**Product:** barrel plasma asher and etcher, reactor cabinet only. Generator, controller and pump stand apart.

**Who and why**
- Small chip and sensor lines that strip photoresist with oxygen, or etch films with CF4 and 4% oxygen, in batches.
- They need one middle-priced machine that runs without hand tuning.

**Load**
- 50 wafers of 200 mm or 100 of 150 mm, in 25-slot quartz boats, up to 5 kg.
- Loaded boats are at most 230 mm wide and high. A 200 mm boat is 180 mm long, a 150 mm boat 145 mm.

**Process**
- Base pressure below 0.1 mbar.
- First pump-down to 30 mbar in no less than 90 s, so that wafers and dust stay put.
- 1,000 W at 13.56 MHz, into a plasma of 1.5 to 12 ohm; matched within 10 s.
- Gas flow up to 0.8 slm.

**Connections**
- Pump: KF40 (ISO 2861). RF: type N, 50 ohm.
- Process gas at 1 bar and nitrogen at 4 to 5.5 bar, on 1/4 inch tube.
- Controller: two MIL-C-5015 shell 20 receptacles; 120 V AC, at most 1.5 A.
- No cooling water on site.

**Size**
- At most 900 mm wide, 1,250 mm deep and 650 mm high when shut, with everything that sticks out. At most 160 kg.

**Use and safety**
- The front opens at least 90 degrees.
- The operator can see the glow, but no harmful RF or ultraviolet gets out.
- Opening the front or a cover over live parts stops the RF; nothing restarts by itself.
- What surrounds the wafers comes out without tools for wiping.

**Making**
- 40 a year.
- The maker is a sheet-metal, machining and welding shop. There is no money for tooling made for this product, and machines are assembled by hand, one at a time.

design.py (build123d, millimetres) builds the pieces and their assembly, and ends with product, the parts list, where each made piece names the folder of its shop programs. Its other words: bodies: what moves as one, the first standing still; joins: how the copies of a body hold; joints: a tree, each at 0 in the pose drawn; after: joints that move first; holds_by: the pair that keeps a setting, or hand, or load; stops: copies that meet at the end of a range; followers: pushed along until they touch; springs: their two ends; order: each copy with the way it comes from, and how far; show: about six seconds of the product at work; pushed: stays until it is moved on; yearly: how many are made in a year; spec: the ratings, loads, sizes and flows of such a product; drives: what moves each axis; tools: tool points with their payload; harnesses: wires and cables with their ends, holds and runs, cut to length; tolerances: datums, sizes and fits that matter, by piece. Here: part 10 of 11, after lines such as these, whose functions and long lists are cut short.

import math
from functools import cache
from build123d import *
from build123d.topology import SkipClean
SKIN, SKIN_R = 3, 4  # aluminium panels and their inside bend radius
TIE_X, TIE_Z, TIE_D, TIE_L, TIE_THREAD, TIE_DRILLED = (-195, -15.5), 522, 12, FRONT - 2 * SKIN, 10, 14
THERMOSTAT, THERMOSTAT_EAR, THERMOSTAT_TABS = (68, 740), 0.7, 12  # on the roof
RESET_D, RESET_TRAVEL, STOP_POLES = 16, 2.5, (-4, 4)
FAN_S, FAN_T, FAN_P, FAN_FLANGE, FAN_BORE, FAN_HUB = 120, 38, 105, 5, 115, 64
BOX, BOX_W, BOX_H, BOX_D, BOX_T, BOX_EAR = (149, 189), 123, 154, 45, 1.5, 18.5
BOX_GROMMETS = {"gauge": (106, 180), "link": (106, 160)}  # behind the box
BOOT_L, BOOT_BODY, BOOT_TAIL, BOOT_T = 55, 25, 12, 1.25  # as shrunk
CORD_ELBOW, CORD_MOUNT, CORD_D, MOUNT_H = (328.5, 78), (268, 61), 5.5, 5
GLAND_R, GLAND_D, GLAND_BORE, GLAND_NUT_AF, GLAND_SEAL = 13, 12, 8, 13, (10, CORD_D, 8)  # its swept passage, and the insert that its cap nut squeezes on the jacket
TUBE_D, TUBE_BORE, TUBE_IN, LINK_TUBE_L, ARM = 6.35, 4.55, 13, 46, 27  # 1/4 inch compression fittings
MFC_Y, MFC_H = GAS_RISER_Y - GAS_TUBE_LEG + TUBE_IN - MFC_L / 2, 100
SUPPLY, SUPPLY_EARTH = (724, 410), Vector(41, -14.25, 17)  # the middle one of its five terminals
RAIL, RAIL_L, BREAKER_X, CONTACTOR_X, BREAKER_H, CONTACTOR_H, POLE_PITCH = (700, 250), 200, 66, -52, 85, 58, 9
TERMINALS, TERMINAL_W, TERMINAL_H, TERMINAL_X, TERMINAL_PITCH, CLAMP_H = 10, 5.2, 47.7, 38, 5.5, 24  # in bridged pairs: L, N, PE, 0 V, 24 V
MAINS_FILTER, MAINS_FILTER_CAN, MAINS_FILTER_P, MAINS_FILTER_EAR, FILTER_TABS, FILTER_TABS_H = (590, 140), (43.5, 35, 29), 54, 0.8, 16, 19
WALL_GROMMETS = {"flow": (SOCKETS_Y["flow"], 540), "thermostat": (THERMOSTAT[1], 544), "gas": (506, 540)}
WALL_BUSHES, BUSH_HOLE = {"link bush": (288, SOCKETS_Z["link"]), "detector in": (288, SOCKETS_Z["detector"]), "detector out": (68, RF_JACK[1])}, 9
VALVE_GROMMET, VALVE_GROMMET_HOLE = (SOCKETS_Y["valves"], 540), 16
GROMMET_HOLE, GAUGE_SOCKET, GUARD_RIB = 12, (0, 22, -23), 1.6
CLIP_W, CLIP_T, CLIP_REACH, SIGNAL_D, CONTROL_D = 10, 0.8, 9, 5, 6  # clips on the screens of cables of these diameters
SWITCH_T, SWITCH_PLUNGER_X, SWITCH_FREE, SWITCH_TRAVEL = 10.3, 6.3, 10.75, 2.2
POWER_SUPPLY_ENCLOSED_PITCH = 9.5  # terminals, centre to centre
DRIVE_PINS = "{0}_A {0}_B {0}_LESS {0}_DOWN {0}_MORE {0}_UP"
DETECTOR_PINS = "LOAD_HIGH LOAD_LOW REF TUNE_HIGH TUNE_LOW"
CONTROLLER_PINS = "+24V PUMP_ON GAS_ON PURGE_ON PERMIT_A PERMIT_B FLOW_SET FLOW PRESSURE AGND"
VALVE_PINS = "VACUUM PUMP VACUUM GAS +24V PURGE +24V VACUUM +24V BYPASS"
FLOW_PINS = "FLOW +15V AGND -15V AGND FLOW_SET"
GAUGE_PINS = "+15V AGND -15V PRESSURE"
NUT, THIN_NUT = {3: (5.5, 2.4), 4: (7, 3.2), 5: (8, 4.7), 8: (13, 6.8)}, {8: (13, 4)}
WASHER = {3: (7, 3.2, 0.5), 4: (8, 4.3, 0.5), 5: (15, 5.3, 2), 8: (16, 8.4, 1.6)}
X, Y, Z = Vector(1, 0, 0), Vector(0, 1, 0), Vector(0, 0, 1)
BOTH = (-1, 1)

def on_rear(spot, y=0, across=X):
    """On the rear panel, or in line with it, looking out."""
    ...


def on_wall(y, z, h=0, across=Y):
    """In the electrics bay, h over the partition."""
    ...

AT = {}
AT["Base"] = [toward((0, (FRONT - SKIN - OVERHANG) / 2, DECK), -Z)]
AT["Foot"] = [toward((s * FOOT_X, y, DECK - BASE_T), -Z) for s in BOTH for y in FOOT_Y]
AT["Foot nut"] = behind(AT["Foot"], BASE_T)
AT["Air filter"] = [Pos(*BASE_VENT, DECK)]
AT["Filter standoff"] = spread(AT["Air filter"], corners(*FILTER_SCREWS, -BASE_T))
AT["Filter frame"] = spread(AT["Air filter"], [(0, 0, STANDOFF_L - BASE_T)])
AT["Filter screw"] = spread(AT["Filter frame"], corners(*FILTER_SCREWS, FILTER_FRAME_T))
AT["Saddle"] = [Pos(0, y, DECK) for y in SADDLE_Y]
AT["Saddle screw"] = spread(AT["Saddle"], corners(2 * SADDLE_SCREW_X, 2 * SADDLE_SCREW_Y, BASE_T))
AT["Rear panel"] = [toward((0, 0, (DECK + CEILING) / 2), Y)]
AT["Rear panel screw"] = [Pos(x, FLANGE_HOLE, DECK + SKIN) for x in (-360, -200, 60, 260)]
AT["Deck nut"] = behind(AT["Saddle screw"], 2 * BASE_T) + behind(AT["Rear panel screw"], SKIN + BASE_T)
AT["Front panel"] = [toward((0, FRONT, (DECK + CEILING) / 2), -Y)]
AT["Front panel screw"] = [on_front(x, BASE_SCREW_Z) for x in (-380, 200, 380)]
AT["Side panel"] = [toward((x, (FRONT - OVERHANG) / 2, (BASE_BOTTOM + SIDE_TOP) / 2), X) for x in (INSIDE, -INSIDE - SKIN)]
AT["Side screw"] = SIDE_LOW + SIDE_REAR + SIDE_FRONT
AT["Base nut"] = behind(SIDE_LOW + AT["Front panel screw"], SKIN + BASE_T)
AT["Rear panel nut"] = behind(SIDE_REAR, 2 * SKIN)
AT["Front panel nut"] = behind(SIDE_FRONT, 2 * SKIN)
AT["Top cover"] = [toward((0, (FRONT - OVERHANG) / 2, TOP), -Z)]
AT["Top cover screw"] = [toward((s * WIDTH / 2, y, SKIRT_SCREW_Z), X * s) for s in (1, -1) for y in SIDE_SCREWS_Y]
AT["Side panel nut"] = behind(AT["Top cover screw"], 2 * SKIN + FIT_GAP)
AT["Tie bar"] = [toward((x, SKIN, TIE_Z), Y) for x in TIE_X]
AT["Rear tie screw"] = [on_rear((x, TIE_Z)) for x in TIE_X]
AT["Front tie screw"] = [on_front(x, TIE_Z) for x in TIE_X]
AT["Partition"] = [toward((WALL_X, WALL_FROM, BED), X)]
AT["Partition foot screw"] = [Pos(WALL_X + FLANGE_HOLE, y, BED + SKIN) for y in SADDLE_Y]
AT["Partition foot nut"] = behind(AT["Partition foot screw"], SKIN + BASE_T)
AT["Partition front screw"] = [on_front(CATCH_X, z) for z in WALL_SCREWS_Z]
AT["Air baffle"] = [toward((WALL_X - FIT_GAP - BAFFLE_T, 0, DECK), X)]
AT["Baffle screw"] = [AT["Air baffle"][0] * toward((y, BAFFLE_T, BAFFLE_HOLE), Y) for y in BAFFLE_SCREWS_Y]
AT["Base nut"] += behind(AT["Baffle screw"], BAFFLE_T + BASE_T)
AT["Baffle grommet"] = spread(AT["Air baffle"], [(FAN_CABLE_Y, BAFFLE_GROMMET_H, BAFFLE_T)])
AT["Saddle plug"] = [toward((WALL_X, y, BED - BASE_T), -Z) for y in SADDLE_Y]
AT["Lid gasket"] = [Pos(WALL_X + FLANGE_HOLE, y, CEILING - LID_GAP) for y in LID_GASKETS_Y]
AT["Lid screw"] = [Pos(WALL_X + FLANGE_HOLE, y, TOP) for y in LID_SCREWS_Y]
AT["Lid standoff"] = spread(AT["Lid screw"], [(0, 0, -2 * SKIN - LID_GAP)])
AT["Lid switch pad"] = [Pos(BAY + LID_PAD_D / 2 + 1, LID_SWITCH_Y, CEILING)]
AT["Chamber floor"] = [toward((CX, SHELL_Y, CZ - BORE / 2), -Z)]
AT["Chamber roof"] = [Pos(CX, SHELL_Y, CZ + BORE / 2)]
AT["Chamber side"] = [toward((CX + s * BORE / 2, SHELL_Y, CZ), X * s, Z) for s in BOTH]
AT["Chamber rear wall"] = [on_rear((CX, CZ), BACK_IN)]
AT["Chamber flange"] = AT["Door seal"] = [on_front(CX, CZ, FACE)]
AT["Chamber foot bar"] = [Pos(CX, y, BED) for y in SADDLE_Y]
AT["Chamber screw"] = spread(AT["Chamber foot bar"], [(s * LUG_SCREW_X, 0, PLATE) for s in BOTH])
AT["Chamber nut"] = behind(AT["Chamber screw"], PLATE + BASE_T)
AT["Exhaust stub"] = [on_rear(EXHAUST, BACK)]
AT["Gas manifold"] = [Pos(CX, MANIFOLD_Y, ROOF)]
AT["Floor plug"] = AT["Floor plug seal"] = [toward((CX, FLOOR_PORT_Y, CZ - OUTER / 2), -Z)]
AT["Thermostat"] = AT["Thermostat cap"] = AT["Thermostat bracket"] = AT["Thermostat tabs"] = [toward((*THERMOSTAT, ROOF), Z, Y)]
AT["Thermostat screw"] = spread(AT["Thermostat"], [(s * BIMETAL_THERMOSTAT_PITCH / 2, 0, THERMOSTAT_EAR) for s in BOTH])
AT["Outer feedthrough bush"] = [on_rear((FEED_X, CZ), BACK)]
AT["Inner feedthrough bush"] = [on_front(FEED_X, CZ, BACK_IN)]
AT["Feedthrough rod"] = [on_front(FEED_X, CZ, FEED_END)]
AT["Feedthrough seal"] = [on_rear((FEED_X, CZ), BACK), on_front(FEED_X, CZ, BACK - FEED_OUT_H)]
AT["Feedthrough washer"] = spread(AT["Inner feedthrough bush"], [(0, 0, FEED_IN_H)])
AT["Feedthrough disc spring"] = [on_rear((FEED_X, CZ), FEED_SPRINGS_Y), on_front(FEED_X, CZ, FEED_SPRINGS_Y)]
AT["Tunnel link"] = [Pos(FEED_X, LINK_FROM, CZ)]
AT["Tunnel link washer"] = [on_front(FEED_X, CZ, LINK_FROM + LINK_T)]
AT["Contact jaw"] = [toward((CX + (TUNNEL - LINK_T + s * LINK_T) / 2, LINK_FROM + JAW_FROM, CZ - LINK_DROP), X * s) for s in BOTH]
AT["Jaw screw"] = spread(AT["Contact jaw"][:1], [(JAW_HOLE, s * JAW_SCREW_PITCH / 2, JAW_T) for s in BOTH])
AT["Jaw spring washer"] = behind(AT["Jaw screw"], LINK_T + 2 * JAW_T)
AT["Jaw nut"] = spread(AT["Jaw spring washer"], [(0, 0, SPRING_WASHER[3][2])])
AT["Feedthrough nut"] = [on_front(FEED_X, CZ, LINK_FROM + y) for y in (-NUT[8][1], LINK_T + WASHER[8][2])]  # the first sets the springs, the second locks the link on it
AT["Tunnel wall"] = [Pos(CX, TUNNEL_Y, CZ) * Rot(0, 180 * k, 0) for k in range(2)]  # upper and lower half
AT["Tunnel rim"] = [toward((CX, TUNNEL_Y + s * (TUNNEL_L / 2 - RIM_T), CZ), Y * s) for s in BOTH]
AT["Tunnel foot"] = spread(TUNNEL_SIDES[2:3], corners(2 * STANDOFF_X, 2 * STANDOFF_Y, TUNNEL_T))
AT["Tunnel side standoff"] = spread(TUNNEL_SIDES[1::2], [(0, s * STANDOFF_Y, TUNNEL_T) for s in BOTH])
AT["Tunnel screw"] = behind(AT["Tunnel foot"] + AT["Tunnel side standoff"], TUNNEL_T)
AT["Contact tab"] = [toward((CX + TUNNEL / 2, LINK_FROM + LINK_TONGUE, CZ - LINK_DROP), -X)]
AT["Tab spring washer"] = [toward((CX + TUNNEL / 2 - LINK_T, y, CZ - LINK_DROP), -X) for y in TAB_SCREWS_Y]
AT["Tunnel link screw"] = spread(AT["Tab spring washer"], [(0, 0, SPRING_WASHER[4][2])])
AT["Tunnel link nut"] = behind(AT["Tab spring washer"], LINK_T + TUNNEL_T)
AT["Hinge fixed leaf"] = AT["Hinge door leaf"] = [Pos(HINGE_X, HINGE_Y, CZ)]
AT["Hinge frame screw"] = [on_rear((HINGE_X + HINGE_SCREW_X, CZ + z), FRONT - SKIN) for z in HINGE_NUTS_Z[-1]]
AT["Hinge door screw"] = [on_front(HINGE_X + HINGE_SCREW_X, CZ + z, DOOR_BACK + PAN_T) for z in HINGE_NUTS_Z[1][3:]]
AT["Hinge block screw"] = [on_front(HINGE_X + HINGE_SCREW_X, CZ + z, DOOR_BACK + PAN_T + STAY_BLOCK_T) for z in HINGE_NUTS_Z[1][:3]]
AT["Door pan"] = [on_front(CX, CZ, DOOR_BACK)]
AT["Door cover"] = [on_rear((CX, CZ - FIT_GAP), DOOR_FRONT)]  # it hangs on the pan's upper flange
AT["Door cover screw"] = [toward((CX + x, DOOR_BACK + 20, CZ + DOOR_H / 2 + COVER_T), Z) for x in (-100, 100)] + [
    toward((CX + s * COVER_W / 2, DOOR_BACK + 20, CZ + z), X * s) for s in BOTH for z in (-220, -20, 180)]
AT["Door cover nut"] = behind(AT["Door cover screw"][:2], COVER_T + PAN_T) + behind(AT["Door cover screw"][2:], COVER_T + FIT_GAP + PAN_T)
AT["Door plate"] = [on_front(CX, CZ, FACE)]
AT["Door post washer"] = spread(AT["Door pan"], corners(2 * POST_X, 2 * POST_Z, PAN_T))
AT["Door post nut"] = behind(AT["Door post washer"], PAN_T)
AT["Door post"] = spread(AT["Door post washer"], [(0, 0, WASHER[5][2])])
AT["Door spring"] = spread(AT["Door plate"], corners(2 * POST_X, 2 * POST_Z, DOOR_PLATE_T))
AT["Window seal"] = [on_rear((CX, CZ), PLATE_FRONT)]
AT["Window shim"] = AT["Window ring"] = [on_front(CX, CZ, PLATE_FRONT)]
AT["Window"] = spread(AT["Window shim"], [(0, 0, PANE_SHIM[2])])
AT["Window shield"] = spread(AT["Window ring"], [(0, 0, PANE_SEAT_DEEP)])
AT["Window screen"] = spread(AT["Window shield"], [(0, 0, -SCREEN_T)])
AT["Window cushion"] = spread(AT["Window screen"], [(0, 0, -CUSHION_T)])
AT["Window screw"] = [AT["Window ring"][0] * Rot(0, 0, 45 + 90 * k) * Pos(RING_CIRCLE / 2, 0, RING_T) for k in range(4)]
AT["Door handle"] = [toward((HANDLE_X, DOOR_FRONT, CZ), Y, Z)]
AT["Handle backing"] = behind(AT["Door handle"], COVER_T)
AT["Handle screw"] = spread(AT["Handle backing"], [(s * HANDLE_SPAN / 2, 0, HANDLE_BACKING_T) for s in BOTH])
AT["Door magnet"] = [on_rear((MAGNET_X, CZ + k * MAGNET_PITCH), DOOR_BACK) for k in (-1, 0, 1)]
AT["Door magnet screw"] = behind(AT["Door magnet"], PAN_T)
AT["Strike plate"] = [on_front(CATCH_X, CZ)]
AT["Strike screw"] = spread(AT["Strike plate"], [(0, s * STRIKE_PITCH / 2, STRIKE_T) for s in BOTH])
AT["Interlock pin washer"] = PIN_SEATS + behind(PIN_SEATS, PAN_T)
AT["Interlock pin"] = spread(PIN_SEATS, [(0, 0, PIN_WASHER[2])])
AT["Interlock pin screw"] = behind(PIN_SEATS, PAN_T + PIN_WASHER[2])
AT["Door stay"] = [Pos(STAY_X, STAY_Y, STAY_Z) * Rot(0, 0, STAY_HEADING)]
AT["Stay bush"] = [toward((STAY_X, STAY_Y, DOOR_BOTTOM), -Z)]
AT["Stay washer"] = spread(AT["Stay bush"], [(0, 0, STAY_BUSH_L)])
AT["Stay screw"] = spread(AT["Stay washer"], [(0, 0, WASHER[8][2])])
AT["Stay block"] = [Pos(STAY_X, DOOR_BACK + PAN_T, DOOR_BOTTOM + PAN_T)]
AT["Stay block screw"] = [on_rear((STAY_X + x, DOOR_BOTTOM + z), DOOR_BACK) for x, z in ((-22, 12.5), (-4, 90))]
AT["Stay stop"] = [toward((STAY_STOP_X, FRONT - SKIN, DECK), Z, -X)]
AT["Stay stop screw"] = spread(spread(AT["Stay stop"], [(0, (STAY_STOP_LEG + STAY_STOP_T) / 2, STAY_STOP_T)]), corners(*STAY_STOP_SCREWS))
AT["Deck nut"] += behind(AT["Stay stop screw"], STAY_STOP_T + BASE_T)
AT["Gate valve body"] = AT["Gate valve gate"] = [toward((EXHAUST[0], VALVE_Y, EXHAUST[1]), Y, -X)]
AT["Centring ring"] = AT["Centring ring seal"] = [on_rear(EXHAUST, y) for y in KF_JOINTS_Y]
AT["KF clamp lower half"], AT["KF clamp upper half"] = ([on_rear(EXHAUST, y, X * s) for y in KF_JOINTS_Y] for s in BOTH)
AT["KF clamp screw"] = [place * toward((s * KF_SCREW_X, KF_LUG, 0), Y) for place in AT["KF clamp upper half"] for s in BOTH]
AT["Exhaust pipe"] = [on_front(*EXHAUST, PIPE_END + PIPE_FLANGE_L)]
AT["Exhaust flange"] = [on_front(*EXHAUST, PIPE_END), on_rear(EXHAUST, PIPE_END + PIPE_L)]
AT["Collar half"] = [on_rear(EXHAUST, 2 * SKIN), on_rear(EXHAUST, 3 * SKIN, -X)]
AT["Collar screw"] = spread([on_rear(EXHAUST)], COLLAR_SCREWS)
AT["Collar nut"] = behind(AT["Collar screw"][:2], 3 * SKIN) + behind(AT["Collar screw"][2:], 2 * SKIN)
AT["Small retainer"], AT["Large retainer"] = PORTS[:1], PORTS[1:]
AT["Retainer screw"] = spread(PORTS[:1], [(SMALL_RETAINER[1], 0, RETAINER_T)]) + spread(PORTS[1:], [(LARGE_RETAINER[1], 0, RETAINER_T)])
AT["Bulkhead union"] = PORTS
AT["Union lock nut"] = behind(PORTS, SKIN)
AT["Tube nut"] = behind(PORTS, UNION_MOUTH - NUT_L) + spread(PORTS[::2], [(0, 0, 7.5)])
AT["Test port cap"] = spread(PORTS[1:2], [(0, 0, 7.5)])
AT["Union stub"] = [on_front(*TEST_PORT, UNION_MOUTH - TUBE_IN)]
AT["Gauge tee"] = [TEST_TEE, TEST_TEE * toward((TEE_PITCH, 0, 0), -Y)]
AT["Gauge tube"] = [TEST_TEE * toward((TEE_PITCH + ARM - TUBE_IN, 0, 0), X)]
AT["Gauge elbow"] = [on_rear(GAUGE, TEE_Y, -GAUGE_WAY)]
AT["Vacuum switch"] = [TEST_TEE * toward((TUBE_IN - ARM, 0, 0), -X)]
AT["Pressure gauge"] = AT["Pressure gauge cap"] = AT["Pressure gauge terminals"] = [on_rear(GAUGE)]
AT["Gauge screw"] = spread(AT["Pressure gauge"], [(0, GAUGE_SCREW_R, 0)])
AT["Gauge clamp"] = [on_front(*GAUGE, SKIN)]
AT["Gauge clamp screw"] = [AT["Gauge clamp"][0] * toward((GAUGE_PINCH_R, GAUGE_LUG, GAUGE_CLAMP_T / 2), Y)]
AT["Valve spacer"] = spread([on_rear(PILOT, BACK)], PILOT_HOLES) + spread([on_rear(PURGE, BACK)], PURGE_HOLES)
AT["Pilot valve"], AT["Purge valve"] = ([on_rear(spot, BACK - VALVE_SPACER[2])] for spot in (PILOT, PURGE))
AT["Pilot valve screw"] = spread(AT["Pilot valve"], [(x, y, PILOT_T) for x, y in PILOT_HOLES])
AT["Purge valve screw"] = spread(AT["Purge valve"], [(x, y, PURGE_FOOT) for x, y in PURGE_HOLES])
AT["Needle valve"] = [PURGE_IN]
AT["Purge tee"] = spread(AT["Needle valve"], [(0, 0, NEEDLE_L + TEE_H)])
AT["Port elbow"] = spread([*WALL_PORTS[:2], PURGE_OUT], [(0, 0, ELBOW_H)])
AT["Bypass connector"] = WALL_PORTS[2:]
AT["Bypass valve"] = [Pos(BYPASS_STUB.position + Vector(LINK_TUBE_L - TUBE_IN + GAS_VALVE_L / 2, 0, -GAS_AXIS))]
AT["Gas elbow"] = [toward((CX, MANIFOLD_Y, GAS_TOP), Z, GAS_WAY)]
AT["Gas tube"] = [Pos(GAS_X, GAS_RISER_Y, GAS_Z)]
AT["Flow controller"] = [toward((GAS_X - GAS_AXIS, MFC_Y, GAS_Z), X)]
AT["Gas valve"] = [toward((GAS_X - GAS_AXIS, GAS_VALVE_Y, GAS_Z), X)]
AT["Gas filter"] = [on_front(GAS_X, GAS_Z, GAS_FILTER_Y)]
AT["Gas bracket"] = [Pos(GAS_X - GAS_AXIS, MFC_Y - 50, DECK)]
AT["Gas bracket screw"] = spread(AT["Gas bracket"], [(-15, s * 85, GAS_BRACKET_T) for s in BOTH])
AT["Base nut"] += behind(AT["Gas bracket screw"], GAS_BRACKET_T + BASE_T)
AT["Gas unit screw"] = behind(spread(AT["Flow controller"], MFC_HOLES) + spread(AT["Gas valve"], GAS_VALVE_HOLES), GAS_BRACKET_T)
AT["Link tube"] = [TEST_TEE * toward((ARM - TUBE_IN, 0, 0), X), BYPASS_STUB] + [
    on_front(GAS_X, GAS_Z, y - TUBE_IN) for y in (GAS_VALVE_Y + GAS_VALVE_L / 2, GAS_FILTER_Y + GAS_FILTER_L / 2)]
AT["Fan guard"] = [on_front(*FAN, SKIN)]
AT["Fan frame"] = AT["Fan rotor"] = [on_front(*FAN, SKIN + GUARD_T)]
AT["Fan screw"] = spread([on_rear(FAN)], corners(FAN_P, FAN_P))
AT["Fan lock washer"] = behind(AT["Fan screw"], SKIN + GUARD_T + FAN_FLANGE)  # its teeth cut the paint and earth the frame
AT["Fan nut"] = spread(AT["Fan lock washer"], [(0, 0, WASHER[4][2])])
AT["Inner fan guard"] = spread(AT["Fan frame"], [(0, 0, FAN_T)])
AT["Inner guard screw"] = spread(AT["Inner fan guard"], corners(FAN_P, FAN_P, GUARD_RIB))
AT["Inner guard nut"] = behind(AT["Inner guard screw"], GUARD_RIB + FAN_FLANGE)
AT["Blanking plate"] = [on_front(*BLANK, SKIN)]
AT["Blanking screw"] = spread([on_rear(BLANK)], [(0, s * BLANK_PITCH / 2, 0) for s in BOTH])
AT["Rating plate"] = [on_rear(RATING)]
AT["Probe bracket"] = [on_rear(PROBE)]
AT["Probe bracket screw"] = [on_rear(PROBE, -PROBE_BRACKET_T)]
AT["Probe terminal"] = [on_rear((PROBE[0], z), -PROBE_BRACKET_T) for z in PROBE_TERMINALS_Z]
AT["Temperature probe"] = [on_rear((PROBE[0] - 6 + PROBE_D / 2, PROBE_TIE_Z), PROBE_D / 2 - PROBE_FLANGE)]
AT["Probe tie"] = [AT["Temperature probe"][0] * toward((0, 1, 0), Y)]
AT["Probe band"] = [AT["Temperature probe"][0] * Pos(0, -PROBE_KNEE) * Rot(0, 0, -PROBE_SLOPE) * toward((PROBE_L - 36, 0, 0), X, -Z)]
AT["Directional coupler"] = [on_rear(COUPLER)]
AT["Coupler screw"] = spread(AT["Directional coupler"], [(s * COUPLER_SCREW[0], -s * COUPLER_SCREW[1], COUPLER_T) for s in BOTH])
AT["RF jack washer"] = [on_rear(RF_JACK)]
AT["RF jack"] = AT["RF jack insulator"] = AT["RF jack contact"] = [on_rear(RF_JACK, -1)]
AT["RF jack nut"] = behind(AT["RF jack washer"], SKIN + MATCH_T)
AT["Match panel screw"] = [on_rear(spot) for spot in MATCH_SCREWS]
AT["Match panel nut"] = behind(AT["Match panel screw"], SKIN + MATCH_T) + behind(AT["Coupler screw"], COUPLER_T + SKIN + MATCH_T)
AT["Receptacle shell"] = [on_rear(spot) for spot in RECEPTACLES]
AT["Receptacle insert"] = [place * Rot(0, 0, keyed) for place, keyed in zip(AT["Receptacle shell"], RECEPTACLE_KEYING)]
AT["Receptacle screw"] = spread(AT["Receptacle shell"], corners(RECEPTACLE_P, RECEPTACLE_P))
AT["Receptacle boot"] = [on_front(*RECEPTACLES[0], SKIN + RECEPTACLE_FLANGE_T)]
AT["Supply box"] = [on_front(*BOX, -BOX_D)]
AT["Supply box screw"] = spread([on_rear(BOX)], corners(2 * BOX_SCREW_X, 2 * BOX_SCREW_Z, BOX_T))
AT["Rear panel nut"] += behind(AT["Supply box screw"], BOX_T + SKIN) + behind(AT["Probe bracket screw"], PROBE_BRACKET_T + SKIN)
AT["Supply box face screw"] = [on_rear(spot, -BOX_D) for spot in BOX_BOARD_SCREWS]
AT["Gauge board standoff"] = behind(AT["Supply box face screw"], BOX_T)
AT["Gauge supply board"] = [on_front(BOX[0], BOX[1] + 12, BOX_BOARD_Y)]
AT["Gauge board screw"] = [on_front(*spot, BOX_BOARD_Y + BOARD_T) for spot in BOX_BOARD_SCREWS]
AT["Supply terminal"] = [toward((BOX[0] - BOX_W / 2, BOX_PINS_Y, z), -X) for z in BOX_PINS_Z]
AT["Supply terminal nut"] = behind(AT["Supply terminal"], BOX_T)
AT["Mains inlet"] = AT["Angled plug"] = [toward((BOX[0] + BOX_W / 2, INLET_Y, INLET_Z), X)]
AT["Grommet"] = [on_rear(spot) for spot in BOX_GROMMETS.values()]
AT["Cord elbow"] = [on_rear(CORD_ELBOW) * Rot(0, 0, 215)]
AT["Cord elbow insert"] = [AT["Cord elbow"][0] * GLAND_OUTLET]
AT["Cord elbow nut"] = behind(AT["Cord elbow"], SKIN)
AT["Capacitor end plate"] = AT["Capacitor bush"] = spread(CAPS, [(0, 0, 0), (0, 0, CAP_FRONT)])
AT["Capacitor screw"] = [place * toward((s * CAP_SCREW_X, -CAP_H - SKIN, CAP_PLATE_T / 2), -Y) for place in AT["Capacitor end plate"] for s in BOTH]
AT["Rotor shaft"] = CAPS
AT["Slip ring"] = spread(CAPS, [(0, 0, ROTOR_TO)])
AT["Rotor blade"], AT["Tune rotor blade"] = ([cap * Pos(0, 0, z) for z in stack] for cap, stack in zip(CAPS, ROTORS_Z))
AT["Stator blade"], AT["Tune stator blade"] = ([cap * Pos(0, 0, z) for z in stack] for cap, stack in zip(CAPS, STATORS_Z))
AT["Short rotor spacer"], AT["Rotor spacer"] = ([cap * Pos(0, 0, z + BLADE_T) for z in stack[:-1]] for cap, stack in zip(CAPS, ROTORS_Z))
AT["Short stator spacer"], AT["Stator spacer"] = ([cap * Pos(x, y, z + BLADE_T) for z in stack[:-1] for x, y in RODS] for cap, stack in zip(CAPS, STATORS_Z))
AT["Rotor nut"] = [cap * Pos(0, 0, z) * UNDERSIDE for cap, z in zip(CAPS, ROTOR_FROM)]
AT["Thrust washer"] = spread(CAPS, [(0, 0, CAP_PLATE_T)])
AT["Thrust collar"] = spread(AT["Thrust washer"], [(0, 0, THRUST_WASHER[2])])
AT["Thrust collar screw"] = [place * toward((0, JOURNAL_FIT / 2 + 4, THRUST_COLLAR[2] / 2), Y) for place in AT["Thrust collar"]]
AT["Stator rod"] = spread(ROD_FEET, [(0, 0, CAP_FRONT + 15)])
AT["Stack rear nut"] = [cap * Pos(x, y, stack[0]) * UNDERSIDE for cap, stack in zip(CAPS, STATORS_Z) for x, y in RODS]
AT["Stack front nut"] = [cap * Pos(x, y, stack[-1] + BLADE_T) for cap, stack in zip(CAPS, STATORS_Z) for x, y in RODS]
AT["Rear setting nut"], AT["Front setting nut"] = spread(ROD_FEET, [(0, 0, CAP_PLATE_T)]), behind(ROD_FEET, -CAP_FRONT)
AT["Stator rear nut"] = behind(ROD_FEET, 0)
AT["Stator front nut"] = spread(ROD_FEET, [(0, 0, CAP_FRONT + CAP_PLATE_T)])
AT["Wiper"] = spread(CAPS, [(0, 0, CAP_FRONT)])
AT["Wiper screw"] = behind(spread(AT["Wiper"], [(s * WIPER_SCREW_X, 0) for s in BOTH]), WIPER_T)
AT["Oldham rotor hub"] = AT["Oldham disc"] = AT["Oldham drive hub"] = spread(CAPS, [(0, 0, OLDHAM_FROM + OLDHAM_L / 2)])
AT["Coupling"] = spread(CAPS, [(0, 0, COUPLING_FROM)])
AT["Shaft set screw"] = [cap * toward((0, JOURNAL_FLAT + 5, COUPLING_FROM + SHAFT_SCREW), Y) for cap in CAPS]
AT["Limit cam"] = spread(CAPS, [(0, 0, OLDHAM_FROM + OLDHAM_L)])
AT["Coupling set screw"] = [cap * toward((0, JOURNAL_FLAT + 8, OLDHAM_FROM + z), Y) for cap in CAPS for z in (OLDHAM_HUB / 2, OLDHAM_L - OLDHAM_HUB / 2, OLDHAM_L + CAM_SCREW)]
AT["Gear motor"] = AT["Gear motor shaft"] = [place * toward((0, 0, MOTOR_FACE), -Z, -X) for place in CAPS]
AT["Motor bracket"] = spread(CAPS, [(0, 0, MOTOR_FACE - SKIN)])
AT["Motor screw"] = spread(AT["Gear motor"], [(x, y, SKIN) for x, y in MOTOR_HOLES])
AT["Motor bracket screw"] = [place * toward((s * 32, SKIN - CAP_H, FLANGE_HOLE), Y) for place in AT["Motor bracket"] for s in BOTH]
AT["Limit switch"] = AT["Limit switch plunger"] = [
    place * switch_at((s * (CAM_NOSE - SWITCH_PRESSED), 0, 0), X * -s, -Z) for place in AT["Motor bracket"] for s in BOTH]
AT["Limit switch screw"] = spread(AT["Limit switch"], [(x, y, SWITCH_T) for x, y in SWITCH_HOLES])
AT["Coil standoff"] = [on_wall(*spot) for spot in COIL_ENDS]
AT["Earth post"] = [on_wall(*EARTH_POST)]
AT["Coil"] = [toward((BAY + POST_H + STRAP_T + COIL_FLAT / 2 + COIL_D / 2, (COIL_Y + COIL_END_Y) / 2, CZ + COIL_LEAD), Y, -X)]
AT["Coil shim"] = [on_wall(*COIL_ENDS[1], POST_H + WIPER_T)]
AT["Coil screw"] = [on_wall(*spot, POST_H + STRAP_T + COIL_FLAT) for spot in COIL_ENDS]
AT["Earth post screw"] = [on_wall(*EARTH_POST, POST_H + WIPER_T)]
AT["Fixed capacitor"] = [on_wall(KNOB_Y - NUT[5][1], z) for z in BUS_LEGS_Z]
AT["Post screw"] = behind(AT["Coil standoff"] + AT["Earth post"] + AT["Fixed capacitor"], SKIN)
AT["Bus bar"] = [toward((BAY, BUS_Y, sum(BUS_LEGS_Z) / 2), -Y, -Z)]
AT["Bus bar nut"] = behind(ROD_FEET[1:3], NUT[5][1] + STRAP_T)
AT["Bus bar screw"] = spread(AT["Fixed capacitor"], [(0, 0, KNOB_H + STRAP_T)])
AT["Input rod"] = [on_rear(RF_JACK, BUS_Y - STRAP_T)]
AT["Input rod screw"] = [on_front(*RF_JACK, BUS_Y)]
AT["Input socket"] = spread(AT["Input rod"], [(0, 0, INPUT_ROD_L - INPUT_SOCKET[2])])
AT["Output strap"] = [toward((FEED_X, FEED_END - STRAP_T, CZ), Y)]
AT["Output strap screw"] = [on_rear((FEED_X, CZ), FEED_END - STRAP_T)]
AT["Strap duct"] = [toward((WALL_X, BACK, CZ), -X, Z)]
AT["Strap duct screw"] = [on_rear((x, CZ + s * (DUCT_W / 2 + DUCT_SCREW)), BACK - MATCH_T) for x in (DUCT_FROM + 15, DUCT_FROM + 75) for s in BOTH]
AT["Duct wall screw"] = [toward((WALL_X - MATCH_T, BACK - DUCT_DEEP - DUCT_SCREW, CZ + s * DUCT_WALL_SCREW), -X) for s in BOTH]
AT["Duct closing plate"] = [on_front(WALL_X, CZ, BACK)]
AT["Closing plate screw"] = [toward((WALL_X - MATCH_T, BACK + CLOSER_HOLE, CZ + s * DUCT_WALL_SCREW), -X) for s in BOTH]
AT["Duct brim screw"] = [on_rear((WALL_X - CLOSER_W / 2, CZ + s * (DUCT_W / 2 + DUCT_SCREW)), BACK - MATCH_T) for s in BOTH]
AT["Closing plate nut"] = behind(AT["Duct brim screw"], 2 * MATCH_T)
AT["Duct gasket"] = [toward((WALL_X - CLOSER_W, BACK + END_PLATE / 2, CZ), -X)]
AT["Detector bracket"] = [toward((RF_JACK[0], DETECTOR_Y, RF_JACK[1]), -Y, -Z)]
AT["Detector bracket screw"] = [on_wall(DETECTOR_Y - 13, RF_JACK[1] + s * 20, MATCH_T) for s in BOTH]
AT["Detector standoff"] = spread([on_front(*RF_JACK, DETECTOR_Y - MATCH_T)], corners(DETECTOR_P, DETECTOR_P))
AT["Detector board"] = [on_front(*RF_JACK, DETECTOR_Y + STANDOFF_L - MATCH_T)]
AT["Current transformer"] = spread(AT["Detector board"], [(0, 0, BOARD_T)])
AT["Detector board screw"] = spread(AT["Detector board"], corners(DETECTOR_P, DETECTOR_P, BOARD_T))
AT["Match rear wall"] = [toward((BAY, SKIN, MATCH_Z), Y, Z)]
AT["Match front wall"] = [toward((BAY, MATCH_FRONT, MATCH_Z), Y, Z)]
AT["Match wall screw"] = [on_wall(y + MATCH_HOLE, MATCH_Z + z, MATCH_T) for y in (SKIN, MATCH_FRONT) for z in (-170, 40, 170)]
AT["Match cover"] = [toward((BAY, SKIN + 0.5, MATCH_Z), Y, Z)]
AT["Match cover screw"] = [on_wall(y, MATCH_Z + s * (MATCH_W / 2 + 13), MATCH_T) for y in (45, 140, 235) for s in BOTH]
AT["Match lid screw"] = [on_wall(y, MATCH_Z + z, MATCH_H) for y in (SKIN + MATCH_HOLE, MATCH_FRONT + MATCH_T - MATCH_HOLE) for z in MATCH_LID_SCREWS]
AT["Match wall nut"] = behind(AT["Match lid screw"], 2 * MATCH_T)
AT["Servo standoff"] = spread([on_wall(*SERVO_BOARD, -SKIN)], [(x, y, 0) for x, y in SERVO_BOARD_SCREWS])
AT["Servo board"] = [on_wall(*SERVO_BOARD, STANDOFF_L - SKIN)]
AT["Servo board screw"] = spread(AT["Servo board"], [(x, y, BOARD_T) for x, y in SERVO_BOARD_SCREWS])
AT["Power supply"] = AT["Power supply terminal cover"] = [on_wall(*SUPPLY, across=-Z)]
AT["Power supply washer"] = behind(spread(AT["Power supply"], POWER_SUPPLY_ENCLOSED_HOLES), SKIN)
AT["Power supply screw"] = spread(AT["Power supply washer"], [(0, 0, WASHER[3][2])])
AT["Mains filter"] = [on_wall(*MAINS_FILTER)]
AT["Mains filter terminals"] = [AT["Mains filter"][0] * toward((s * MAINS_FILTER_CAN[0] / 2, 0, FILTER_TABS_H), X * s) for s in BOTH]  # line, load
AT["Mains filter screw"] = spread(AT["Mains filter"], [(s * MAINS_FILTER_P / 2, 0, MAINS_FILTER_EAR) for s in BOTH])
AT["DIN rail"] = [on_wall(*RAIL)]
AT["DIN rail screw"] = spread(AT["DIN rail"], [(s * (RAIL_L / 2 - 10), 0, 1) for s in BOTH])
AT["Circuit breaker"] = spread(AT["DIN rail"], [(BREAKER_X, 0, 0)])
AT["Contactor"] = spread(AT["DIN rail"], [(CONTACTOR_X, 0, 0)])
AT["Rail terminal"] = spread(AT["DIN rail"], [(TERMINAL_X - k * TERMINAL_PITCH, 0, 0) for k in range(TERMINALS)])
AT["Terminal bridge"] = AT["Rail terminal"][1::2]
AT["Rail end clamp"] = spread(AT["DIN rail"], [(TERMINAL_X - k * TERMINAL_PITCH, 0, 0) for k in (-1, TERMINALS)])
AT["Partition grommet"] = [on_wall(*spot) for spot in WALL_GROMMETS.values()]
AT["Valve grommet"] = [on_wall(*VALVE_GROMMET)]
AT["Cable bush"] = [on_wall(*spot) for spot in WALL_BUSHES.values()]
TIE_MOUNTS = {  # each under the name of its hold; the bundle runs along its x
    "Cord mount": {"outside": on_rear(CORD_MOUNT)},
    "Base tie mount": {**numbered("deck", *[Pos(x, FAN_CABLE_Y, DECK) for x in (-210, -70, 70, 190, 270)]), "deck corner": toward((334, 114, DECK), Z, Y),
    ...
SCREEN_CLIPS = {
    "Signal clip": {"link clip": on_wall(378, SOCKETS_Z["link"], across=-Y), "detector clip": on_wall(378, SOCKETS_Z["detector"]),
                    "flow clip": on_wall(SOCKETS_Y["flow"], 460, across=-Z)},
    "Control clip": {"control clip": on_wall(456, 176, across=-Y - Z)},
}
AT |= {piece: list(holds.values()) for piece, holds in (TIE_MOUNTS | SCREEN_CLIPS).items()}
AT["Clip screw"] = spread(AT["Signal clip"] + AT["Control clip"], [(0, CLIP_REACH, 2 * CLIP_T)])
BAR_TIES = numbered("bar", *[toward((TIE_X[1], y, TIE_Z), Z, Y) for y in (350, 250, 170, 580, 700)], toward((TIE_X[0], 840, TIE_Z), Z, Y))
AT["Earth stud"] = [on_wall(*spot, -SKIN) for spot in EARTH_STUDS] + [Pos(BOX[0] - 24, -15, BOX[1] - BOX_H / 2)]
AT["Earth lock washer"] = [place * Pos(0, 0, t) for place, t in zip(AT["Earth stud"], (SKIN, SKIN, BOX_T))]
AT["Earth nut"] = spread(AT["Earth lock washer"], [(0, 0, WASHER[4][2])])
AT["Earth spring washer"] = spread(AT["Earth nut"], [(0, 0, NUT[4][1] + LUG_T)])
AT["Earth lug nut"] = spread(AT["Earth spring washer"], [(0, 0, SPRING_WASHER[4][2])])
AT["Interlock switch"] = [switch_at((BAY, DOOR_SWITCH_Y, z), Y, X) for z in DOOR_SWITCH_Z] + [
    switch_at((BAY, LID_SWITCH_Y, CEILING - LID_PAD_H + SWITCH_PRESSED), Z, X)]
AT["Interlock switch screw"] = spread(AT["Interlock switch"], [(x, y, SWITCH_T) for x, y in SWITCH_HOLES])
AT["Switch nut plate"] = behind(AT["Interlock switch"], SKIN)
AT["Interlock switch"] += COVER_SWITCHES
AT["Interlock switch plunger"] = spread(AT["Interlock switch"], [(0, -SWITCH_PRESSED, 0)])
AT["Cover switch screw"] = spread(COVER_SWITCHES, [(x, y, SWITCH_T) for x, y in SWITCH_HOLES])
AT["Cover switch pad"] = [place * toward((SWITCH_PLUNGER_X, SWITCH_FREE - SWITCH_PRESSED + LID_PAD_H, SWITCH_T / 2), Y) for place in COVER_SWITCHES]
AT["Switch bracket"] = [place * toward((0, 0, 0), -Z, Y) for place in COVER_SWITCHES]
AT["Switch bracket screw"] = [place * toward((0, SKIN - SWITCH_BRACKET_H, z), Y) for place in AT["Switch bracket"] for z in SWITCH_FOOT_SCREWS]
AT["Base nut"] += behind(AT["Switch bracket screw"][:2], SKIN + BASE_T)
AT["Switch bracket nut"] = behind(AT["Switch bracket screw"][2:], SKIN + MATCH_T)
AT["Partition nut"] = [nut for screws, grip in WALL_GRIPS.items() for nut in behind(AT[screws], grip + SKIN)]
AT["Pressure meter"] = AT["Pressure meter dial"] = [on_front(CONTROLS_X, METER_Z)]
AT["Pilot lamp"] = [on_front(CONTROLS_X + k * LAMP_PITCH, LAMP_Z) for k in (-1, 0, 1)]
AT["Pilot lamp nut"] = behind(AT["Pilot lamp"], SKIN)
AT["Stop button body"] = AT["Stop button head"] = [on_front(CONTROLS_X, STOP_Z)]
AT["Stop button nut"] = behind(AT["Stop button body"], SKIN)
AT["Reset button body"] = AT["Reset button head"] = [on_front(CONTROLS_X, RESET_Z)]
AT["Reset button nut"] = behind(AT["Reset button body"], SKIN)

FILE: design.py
# Supplies and what they feed
#   120 V AC, 1 A, from the controller on the upper receptacle to the filter (harness Mains inlet), and through the C2 breaker (Mains feed) to the rail
#     terminals: 24 V supply (0.6 A), fan (0.25 A), and the gauge supply (0.1 A) by the outside cord (Mains outlets).
#     The supply's earth is locked alone on its stud on the partition; a second stud feeds the rail's earth terminals, and a third earths the supply box.
#   24 V DC, 2.2 A, from that supply. Stop button, both door switches, the chamber's thermostat and the switches of lid, side panel and match cover lie in series
#     with the contactor's coil (0.15 A, Safety chain). The reset button pulls it in and its first pole holds it, so after any trip it stays out.
#     The RF permit passes its second pole, the stop button's second contact and a relay on the servo board, which its third pole feeds (Servo supply).
#     On the commands from the lower receptacle (Controller) the board drives bypass, gas and purge valve (0.25 A each) and the pilot valve (0.13 A, Valves and flow).
#     The bypass alone pumps down to 20 Torr, in 3 minutes; only then the vacuum switch feeds the gate's pilot valve, the gas valve and that relay.
#     Three lamps show ready, vacuum and gas (Front panel).
#   12 V DC, 1 A, made on the servo board: load and tune motor (0.3 A each), stopped by their limit switches (Load and Tune drive), after the errors (Detector).
#   Plus and minus 15 V, 0.14 A, from the gauge supply board: the gauge (Gauge), and by way of the servo board (Gauge link) the flow controller (Valves and flow).
#     Their signals go on to the meter and the lower receptacle, which also takes the thermocouple (Probe).
#     The cables of controller, gauge, flow controller and detector are screened against the RF.
#   RF, 1,000 W at 13.56 MHz, from the generator on the type N jack: input rod, bus bar, capacitors, coil, strap, feedthrough, tunnel.
#     The load capacitor spans 45 to 1,510 pF. Between the limit switches the shunt, with the two fixed ones, is 350 to 1,600 pF, which matches 1.1 to 15 ohm to 50.
#     The tune capacitor spans 25 to 240 pF; with the coil's 1.14 uH it stands near 130 pF on a plasma of 3.5 ohm, with 2.2 kV on its gaps, and 4.1 kV on 1.1 ohm.
#     Without RF the board parks tune at its most and load at its least. From there the servos pass the dark chamber's resonance, strike, and match in 2 to 4 s.
#   Process gas, 1 bar, on the top union: filter, valve and flow controller on the deck, and the manifold on the roof.
#   Nitrogen, 4 to 5.5 bar, on the purge union: needle and purge valve, and through the pilot valve the vacuum valve's cylinder.

def point_of(piece, *point, copy=0):
    return (AT[piece][copy] * Pos(*point)).position


def end_on(piece, by, point, out, copy=0, row=None, pitch=None):
    """A harness's end, from its place, its way out and the row of its pins in the piece's coordinates."""
    at = point_of(piece, *point, copy=copy)
    ways = {word: point_of(piece, *(Vector(point) + way), copy=copy) - at for word, way in (("out", out), ("row", row)) if way is not None}
    return {"on": f"{piece}-{copy + 1}", "by": by, "at": at} | ways | ({"pitch": pitch} if pitch else {})


def socket(board, ref, **more):
    return {"board": f"{board} board-1", "ref": ref} | more


def stripped(at, along):
    """Where a cable's jacket ends, and its cores go on singly."""
    return {"by": "strip", "at": at, "along": along}


def rail_end(k, side):
    """The upper (1) or lower (-1) clamp of a rail terminal."""
    return end_on("Rail terminal", "ferrule", (0, side * TERMINAL_H / 2, CLAMP_H), Y * side, k)


def breaker_end(pole, side, **pins):
    """Pole -1 is live, 1 neutral, and 0 lies between them."""
    return end_on("Circuit breaker", "ferrule", (pole * POLE_PITCH, side * BREAKER_H / 2, CLAMP_H), Y * side, **pins)


def contactor_end(pole, side):
    """Pole -2 is the coil, 0 to 2 are the contacts."""
    return end_on("Contactor", "ferrule", (pole * POLE_PITCH, side * CONTACTOR_H / 2, CLAMP_H), Y * side)


def filter_end(k):
    return end_on("Mains filter terminals", "spade 6.3", (0, 0, 3), Z, k, -X, FILTER_TABS)


def earth_end(k, out):
    return end_on("Earth stud", "ring M4", (0, 0, (SKIN, SKIN, BOX_T)[k] + WASHER[4][2] + NUT[4][1]), out, k, Z)


def receptacle_end(k, radius, count, pins):
    """Solder cups behind a receptacle, on its circle of count pins."""
    cups = [Vector(0, radius, -16).rotate(Axis.Z, 360 * pin / count) for pin in pins]
    return end_on("Receptacle insert", "solder", (0, 0, -14), -Z, k) | {"pins": {str(j + 1): point_of("Receptacle insert", *cup, copy=k) for j, cup in enumerate(cups)}}


def switch_end(piece, k, tab):
    point, out = {"common": ((-9, -12), -Y), "closed": ((18, 4.5), X), "open": ((18, -1.5), X)}[tab]
    return end_on(piece, "solder", (*point, SWITCH_T / 2), out, k)


def through(spot, way):
    """Points that lead a run through a grommet of the partition, toward +x (1) or -x (-1)."""
    return [on_wall(*spot, way * s * 12 - SKIN / 2).position for s in BOTH]


def hold(name, bundle):
    if name == "gland":
        return {"by": "Cord elbow insert-1", "at": point_of("Cord elbow insert", 0, 0, GLAND_SEAL[2] / 2), "along": AT["Cord elbow insert"][0].z_axis.direction}
    if name == "boot":
        return {"by": "Receptacle boot-1", "at": point_of("Receptacle boot", 0, 0, BOOT_L - BOOT_TAIL / 2), "along": Y, "after": "Receptacle boot-1"}
    if name in BAR_TIES:
        return {"tie": f"Tie bar-{TIE_X.index(BAR_TIES[name].position.X) + 1}", "at": BAR_TIES[name].position + Z * (TIE_D + bundle) / 2, "along": BAR_TIES[name].x_axis.direction}
    if name in WALL_BUSHES:
        return {"by": f"Cable bush-{list(WALL_BUSHES).index(name) + 1}", "at": on_wall(*WALL_BUSHES[name], -SKIN / 2).position, "along": X}
    piece, k = next((piece, list(holds).index(name)) for piece, holds in (TIE_MOUNTS | SCREEN_CLIPS).items() if name in holds)
    how, seat = ("by", CLIP_T) if piece in SCREEN_CLIPS else ("tie", MOUNT_H)
    return {how: f"{piece}-{k + 1}", "at": point_of(piece, 0, 0, seat + bundle / 2, copy=k), "along": AT[piece][k].x_axis.direction}


def tied(row, start, end):
    """The ties of a row from start to end, with the free lengths between them: straight on, or round a corner."""
    run = [f"{row} {start}"]
    for k in range(start + 1, end + 1):
        a, b = hold(run[-1], 0), hold(f"{row} {k}", 0)
        corner = math.acos(min(1, abs(a["along"].dot(b["along"])))) / (math.pi / 2)
        run += [round((b["at"] - a["at"]).length * (1 + 0.12 * corner ** 2)), f"{row} {k}"]
    return run


def covered(cover, *via):
    return {"via": list(via), "cover": cover}


def harness(name, after, bundle, ends, runs, wires=(), cables=()):
    """Each name in the runs that is no end is a bush, a clip or a cable tie round a bundle of that diameter."""
    stations = [station for run in runs for station in (run["via"] if isinstance(run, dict) else run) if isinstance(station, str)]
    return {"name": name, "after": after, "ends": ends, "holds": {tie: hold(tie, bundle) for tie in stations if tie not in ends},
            "runs": runs, "wires": list(wires), "cables": list(cables)}


def used_pins(nets):
    return [(pin + 1, net) for pin, net in enumerate(nets.split()) if net != "-"]


def fanned(nets, targets, size, amps, start="board"):
    """Wires from the pins of one end, each to its target."""
    return [[net, f"{start}.{pin}", target, f"{size} {colour}", amps] for (pin, net), target, colour in zip(used_pins(nets), targets, COLOURS)]


def cable(kind, d, start, end, nets, amps, pins=None):
    """Its cores run from the pins of start to the same pins of end, or to the given ones."""
    cores = [[net, str(pin), str(pins[k] if pins else pin), CORE_COLOURS.get(net, COLOURS[k]), 0 if net == "PE" else amps] for k, (pin, net) in enumerate(used_pins(nets))]
    return {"kind": kind, "d": d, "from": start, "to": end, "cores": cores}


def power_wire(net, start, end, amps=0):
    return [net, start, end, f"0.75 mm2 {CORE_COLOURS[net]}", amps]


def link(name, net, start, length, end, amps, *points, after="Terminal bridge-1"):
    return harness(name, after, 0, {"a": start, "b": end}, [["a", length, *points, "b"]], [power_wire(net, "a.1", "b.1", amps)])


def signal_cable(name, after, start, way, end, nets, amps):
    kind = "4x0.25 screened grey cable" if len(nets.split()) == 4 else "6x0.14 screened grey cable"
    return harness(name, after, SIGNAL_D, {"a": start, "b": end}, [["a", *way, "b"]], cables=[cable(kind, SIGNAL_D, "a", "b", nets, amps)])


def motor_harness(k, name):
    """One capacitor's motor and limit switches, to the servo board."""
    ends = {"board": socket("Servo", f"J{k + 2}", keyed="by their reach"), "motor": end_on("Gear motor", "solder", (0, -7, -63.3), -Z, k, X, 22)}
    ends |= {f"{limit} {tab}": switch_end("Limit switch", 2 * k + j, tab) for j, limit in enumerate(("least", "most")) for tab in ("common", "closed")}
    near, far = (("most", "least"), ("least", "most"))[k]
    return harness(f"{name.capitalize()} drive", "Wall tie mount-1", 3.5, ends,
                   [["board", 55, f"{name} main", 125, f"{name} {far}"], ["board", 85, f"{name} {near}"], [f"{name} main", 85, "motor"],
                    [f"{name} least", 80, "least common"], [f"{name} least", 125, "least closed"], [f"{name} most", 115, "most common"], [f"{name} most", 100, "most closed"]],
                   fanned(DRIVE_PINS.format(name.upper()), ["motor.1", "motor.2", *[f"{end}.1" for end in list(ends)[2:]]], "AWG22", 0.3))


def mouth(piece, way, reach, copy=0):
    return end_on(piece, "fitting", tuple(way * reach), way, copy)


def hose(name, kind, start, way, end):
    return harness(name, "Collar nut-3", TUBE_D, {"a": start, "b": end}, [["a", *way, "b"]], cables=[{"kind": kind, "d": TUBE_D, "from": "a", "to": "b"}])


PFA_HOSE, METAL_HOSE = "PFA hose 6.35x4", "corrugated 316L stainless vacuum hose 6.35x4.5 with tube ends"
COLOURS = ("red", "black", "blue", "violet", "orange", "yellow", "brown", "grey", "white", "green")
CORE_COLOURS = {**dict.fromkeys(("L_IN", "L_FILTERED", "L"), "black"), **dict.fromkeys(("N_IN", "N_FILTERED", "N"), "white"), "PE": "green-yellow",
                "0V": "blue", "+24V_IN": "red", "+24V_SAFE": "red", "TC_PLUS": "yellow", "TC_MINUS": "red"}
PANEL_CABLE_D, PROBE_CABLE_D, BUTTON_CABLE_D = 6.3, 4.2, 5.2
CORD_START = point_of("Angled plug", 0, -25, 18)
WIRED = "Angled plug-1"  # the cabinet is wired once its rear panel is dressed
CHAIN = ("lower", "upper", "cover", "side panel", "match cover")
VALVE_ENDS = {"pilot": end_on("Pilot valve", "lead", (58, 28, 9), X), "gas": end_on("Gas valve", "screw", (12.5, 0, 50), X, row=Y, pitch=5),
              "purge": end_on("Purge valve", "lead", (14, 0, 48), X), "switch": end_on("Vacuum switch", "spade 4.8", (0, 0, 68), Z, row=Y, pitch=14),
              "bypass": end_on("Bypass valve", "lead", (12.5, 0, 50), X)}
HARNESSES = [
    harness("Mains inlet", WIRED, CORD_D,
            {"receptacle": receptacle_end(0, 9.5, 12, (4, 8, 0)), "jacket": stripped(on_wall(475, MAINS_FILTER[1], 12).position, Y), "filter": filter_end(0), "stud": earth_end(0, -X)},
            [["receptacle", 38, "boot", 100, "inlet cover", 137, "inlet saddle", 285, "inlet", 51, "jacket", 85, "filter"], ["jacket", 95, "stud"]],
            [power_wire("L_IN", "jacket.1", "filter.1", 1), power_wire("N_IN", "jacket.2", "filter.2", 1), power_wire("PE", "jacket.3", "stud.1")],
            [cable("3x0.75 black cable", CORD_D, "receptacle", "jacket", "L_IN N_IN PE", 1)]),

    harness("Mains feed", "Wall tie mount-1", 7,
            {"filter": filter_end(1), "breaker": breaker_end(0, -1, row=X, pitch=2 * POLE_PITCH), "stud": earth_end(1, X), "PE": rail_end(5, -1)},
            [["filter", 64, "feed", 110, "breaker"], ["stud", 145, "feed", 85, "PE"]],
            [power_wire("PE", "stud.1", "PE.1")], [cable("2x0.75 black cable", CORD_D, "filter", "breaker", "L_FILTERED N_FILTERED", 1)]),
    harness("Mains outlets", WIRED, 7,
            {"plug": {"on": "Mains inlet-1", "drawn": "Angled plug-1", "by": "C13", "at": CORD_START, "out": -Z},
             "fan": end_on("Fan frame", "spade 2.8", (0, -FAN_S / 2 - 6, FAN_T - 10), -Y, row=-X, pitch=8),
             "jacket": stripped(on_wall(727, 165, 36).position, Z), "cord jacket": stripped(on_wall(727, 165, 16).position, Z),
             **{name: rail_end(k, -1) for k, name in enumerate(("cord L", "fan L", "cord N", "fan N", "cord PE"))}},
            [["plug", 74, CORD_START + Vector(0, 6, -38), "outside", 50, "gland"],
             ["gland", 150, *[point_of("Cord elbow", *(X * GLAND_R + (Z * GLAND_R).rotate(Axis.Y, -a))) for a in (0, 30, 60, 90)], point_of("Cord elbow", 0, 0, -15),
              "deck corner", 145, "outlets saddle", 300, *tied("outlets", 1, 3)],
             ["fan", 78, "fan lead", 122, *tied("deck", 1, 3), 125, *[point_of("Baffle grommet", 0, 0, s * 12) for s in BOTH], *tied("deck", 4, 5), 88, "deck corner"],
             ["outlets 3", 92, "jacket", 60, "fan L"], ["jacket", 60, "fan N"],
             ["outlets 3", 88, "cord jacket", 60, "cord L"], ["cord jacket", 60, "cord N"], ["cord jacket", 65, "cord PE"]],
            [power_wire("L", "cord jacket.1", "cord L.1", 0.1), power_wire("N", "cord jacket.2", "cord N.1", 0.1), power_wire("PE", "cord jacket.3", "cord PE.1"),
             power_wire("L", "jacket.1", "fan L.1", 0.25), power_wire("N", "jacket.2", "fan N.1", 0.25)],
            [cable("3x0.75 black cable", CORD_D, "plug", "cord jacket", "L N PE", 0.1), cable("2x0.75 black cable", CORD_D, "fan", "jacket", "L N", 0.25)]),
    link("Breaker link L", "L", breaker_end(-1, 1), 45, rail_end(0, 1), 1),
    link("Breaker link N", "N", breaker_end(1, 1), 110, rail_end(2, 1), 1, [175, 745, 325]),
    *[link(f"Supply link {net}", net, rail_end(terminal, 1), 80, end_on("Power supply", "fork M3", SUPPLY_EARTH + Y * (2 - k) * POWER_SUPPLY_ENCLOSED_PITCH, X, row=Z), amps)
      for k, (net, terminal, amps) in enumerate((("L", 1, 0.6), ("N", 3, 0.6), ("PE", 5, 0), ("0V", 6, 1.4), ("+24V_IN", 8, 1.4)))],
    link("Contactor feed", "+24V_IN", rail_end(9, -1), 45, contactor_end(2, -1), 1.2),
    link("Coil return", "0V", rail_end(7, -1), 110, contactor_end(-2, -1), 0.15, [160, 665, 185]),
    harness("Servo supply", WIRED, 4, {"board": socket("Servo", "J1"), "contactor": contactor_end(2, 1), "return": rail_end(7, 1)},
            [["board", 75, "servo", 112, [170, 650, 325], "contactor"], ["servo", 148, [178, 675, 325], "return"]],
            [power_wire("+24V_SAFE", "board.1", "contactor.1", 1.2), ["GND>0V", "board.2", "return.1", "0.75 mm2 blue", 1.2]]),
    harness("Safety chain", WIRED, 6.5,
            {"feed": rail_end(9, 1), "coil": contactor_end(-2, 1), "board": socket("Servo", "J10"), "reset": end_on("Reset button body", "solder", (0, 0, -29), -Z, row=X, pitch=8),
             **{f"{name} {side}": contactor_end(pole, s) for pole, name in enumerate(("hold", "permit")) for side, s in (("in", -1), ("out", 1))},
             "rail": stripped(on_wall(640, 345, MOUNT_H + BUTTON_CABLE_D / 2).position, Z), "front": stripped(point_of("Front tie mount", 25, 0, MOUNT_H + BUTTON_CABLE_D / 2, copy=1), X),
             **{f"button {k + 1}": end_on("Stop button body", "solder", (0, y, -50), -Z, row=X, pitch=10) for k, y in enumerate(STOP_POLES)},
             **{f"thermostat {tab}": end_on("Thermostat tabs", "spade 6.3", (s * THERMOSTAT_TABS / 2, 0, 13), Z, row=Y) | {"fitted_in_place": True} for tab, s in (("in", 1), ("out", -1))},
             **{f"{name} {tab}": switch_end("Interlock switch", k, tab) for k, name in enumerate(CHAIN) for tab in ("common", "open")}},
            [["feed", 95, "rail", 25, *tied("chain", 1, 6), 125, "stop", 25, "front", 100, "button 1"], ["front", 100, "button 2"], ["front", 105, "reset"],
             ["front", 185, "side", 170, "side panel common"], ["side", 140, "side panel open"],
             ["hold out", 50, "coil", 75, "rail"], ["permit out", 70, "rail"], ["rail", 90, "latch", 125, "hold in"], ["latch", 140, "permit in"], ["board", 80, "latch"],
             ["chain 2", 125, "cover common"], ["chain 3", 90, "cover open"],
             ["chain 2", 135, "match 1", 160, "match 2", 78, *tied("match", 3, 5), 160, "match cover open"], ["match 5", 140, "match cover common"],
             *[[tie, 148, *through(WALL_GROMMETS["thermostat"], -1), f"thermostat {tab}"] for tie, tab in (("chain 3", "out"), ("chain 4", "in"))],
             ["chain 5", 50, "upper common"], ["chain 5", 90, "upper open"], ["chain 5", 100, "lower common"], ["chain 6", 65, "lower open"]],
            [[net, start, end, "0.25 mm2 orange", 0.15] for net, start, end in (
                ("+24V_IN", "feed.1", "rail.1"), ("+24V_IN", "front.1", "button 1.1"), ("CHAIN_1", "button 1.2", "side panel open.1"), ("CHAIN_2", "side panel common.1", "lower open.1"),
                ("CHAIN_3", "lower common.1", "upper open.1"), ("CHAIN_4", "upper common.1", "thermostat in.1"), ("CHAIN_5", "thermostat out.1", "cover open.1"),
                ("CHAIN_6", "cover common.1", "match cover open.1"), ("CHAIN_7", "match cover common.1", "hold in.1"), ("CHAIN_7", "hold in.1", "rail.2"), ("CHAIN_7", "front.2", "reset.1"),
                ("COIL", "reset.2", "front.3"), ("COIL", "rail.3", "coil.1"), ("COIL", "hold out.1", "coil.1"))] +
            [[net, start, end, "0.25 mm2 violet", 0.05] for net, start, end in (
                ("PERMIT_A", "board.1", "permit in.1"), ("PERMIT_1", "permit out.1", "rail.4"), ("PERMIT_1", "front.4", "button 2.1"),
                ("PERMIT_2", "button 2.2", "front.5"), ("PERMIT_2", "rail.5", "board.2"))],
            [cable("5x0.25 grey cable", BUTTON_CABLE_D, "rail", "front", "+24V_IN CHAIN_7 COIL PERMIT_1 PERMIT_2", 0.15)]),
    harness("Controller", WIRED, CONTROL_D, {"board": socket("Servo", "J5"), "receptacle": receptacle_end(1, 9.5, 12, range(-5, 5))},
            [["receptacle", 128, "control cover", 112, "control saddle", 252, "control", 62, "control clip", 73, "board"]],
            cables=[cable("10x0.14 screened grey cable", CONTROL_D, "board", "receptacle", CONTROLLER_PINS, 0.05)]),
    # The gas train's two cables go over the tie bars and down the front panel, where lid and side panel, once off, leave each tie in the open.
    harness("Valves and flow", WIRED, 9,
            {"board": socket("Servo", "J6", fitted_in_place=True, keyed="by their reach"), "flow board": socket("Servo", "J7", fitted_in_place=True, keyed="by their reach"),
             "flow": end_on("Flow controller", "D-sub 9", (0, 0, MFC_H + 6), Z, row=X) | {"fitted_in_place": True}} | VALVE_ENDS,
            [["board", 49, "valves"], covered("ties", "valves", 295, *through(VALVE_GROMMET, -1), "bar 1"), covered("ties", "bar 3", 240, "drop 1"),
             tied("bar", 1, 3), [*tied("drop", 1, 2), 250, "pilot"], ["drop 2", 130, "purge"], ["drop 2", 170, "bypass"], ["drop 1", 100, "switch"],
             ["valves", 300, *through(WALL_GROMMETS["gas"], -1), "bar 4"], ["flow board", 44, "flow clip", 300, *through(WALL_GROMMETS["flow"], -1), "bar 4"],
             [*tied("bar", 4, 5), 255, "bar 6", 155, *tied("train", 1, 4), 200, "train saddle"],
             ["train saddle", 145, "flow deck", 220, "flow"], ["train saddle", 180, "train bracket", 150, [-365, 535, 92], "gas"]],
            cables=[cable("2x0.14 black cable", 3.6, end, "board", " ".join(VALVE_PINS.split()[2 * k:2 * k + 2]), 0.3, (2 * k + 1, 2 * k + 2)) for k, end in enumerate(VALVE_ENDS)] + [
                cable("6x0.14 screened grey cable", SIGNAL_D, "flow board", "flow", FLOW_PINS, 0.1, (2, 3, 4, 5, 7, 6))]),
    signal_cable("Gauge", "Match cover screw-1", socket("Gauge supply", "J2", fitted_in_place=True, keyed="by their grommets"),
                 (149, on_rear(BOX_GROMMETS["gauge"], 15).position, *tied("gauge", 1, 5), 149),
                 end_on("Pressure gauge", "JST XH 4", GAUGE_SOCKET, -Z, row=X), GAUGE_PINS, 0.04),
    signal_cable("Gauge link", "Clip screw-1", socket("Servo", "J9"),
                 (46, "link clip", 119, "link bush", 128, *tied("link", 1, 3), 195, on_rear(BOX_GROMMETS["link"], 15).position),
                 socket("Gauge supply", "J4", fitted_in_place=True, keyed="by their grommets"), GAUGE_PINS, 0.1),
    signal_cable("Detector", "Clip screw-1", socket("Servo", "J4"),
                 (46, "detector clip", 119, "detector in", 128, *tied("detector", 1, 3), 128, "detector out", 62),
                 socket("Detector", "J1", fitted_in_place=True), DETECTOR_PINS, 0.01),
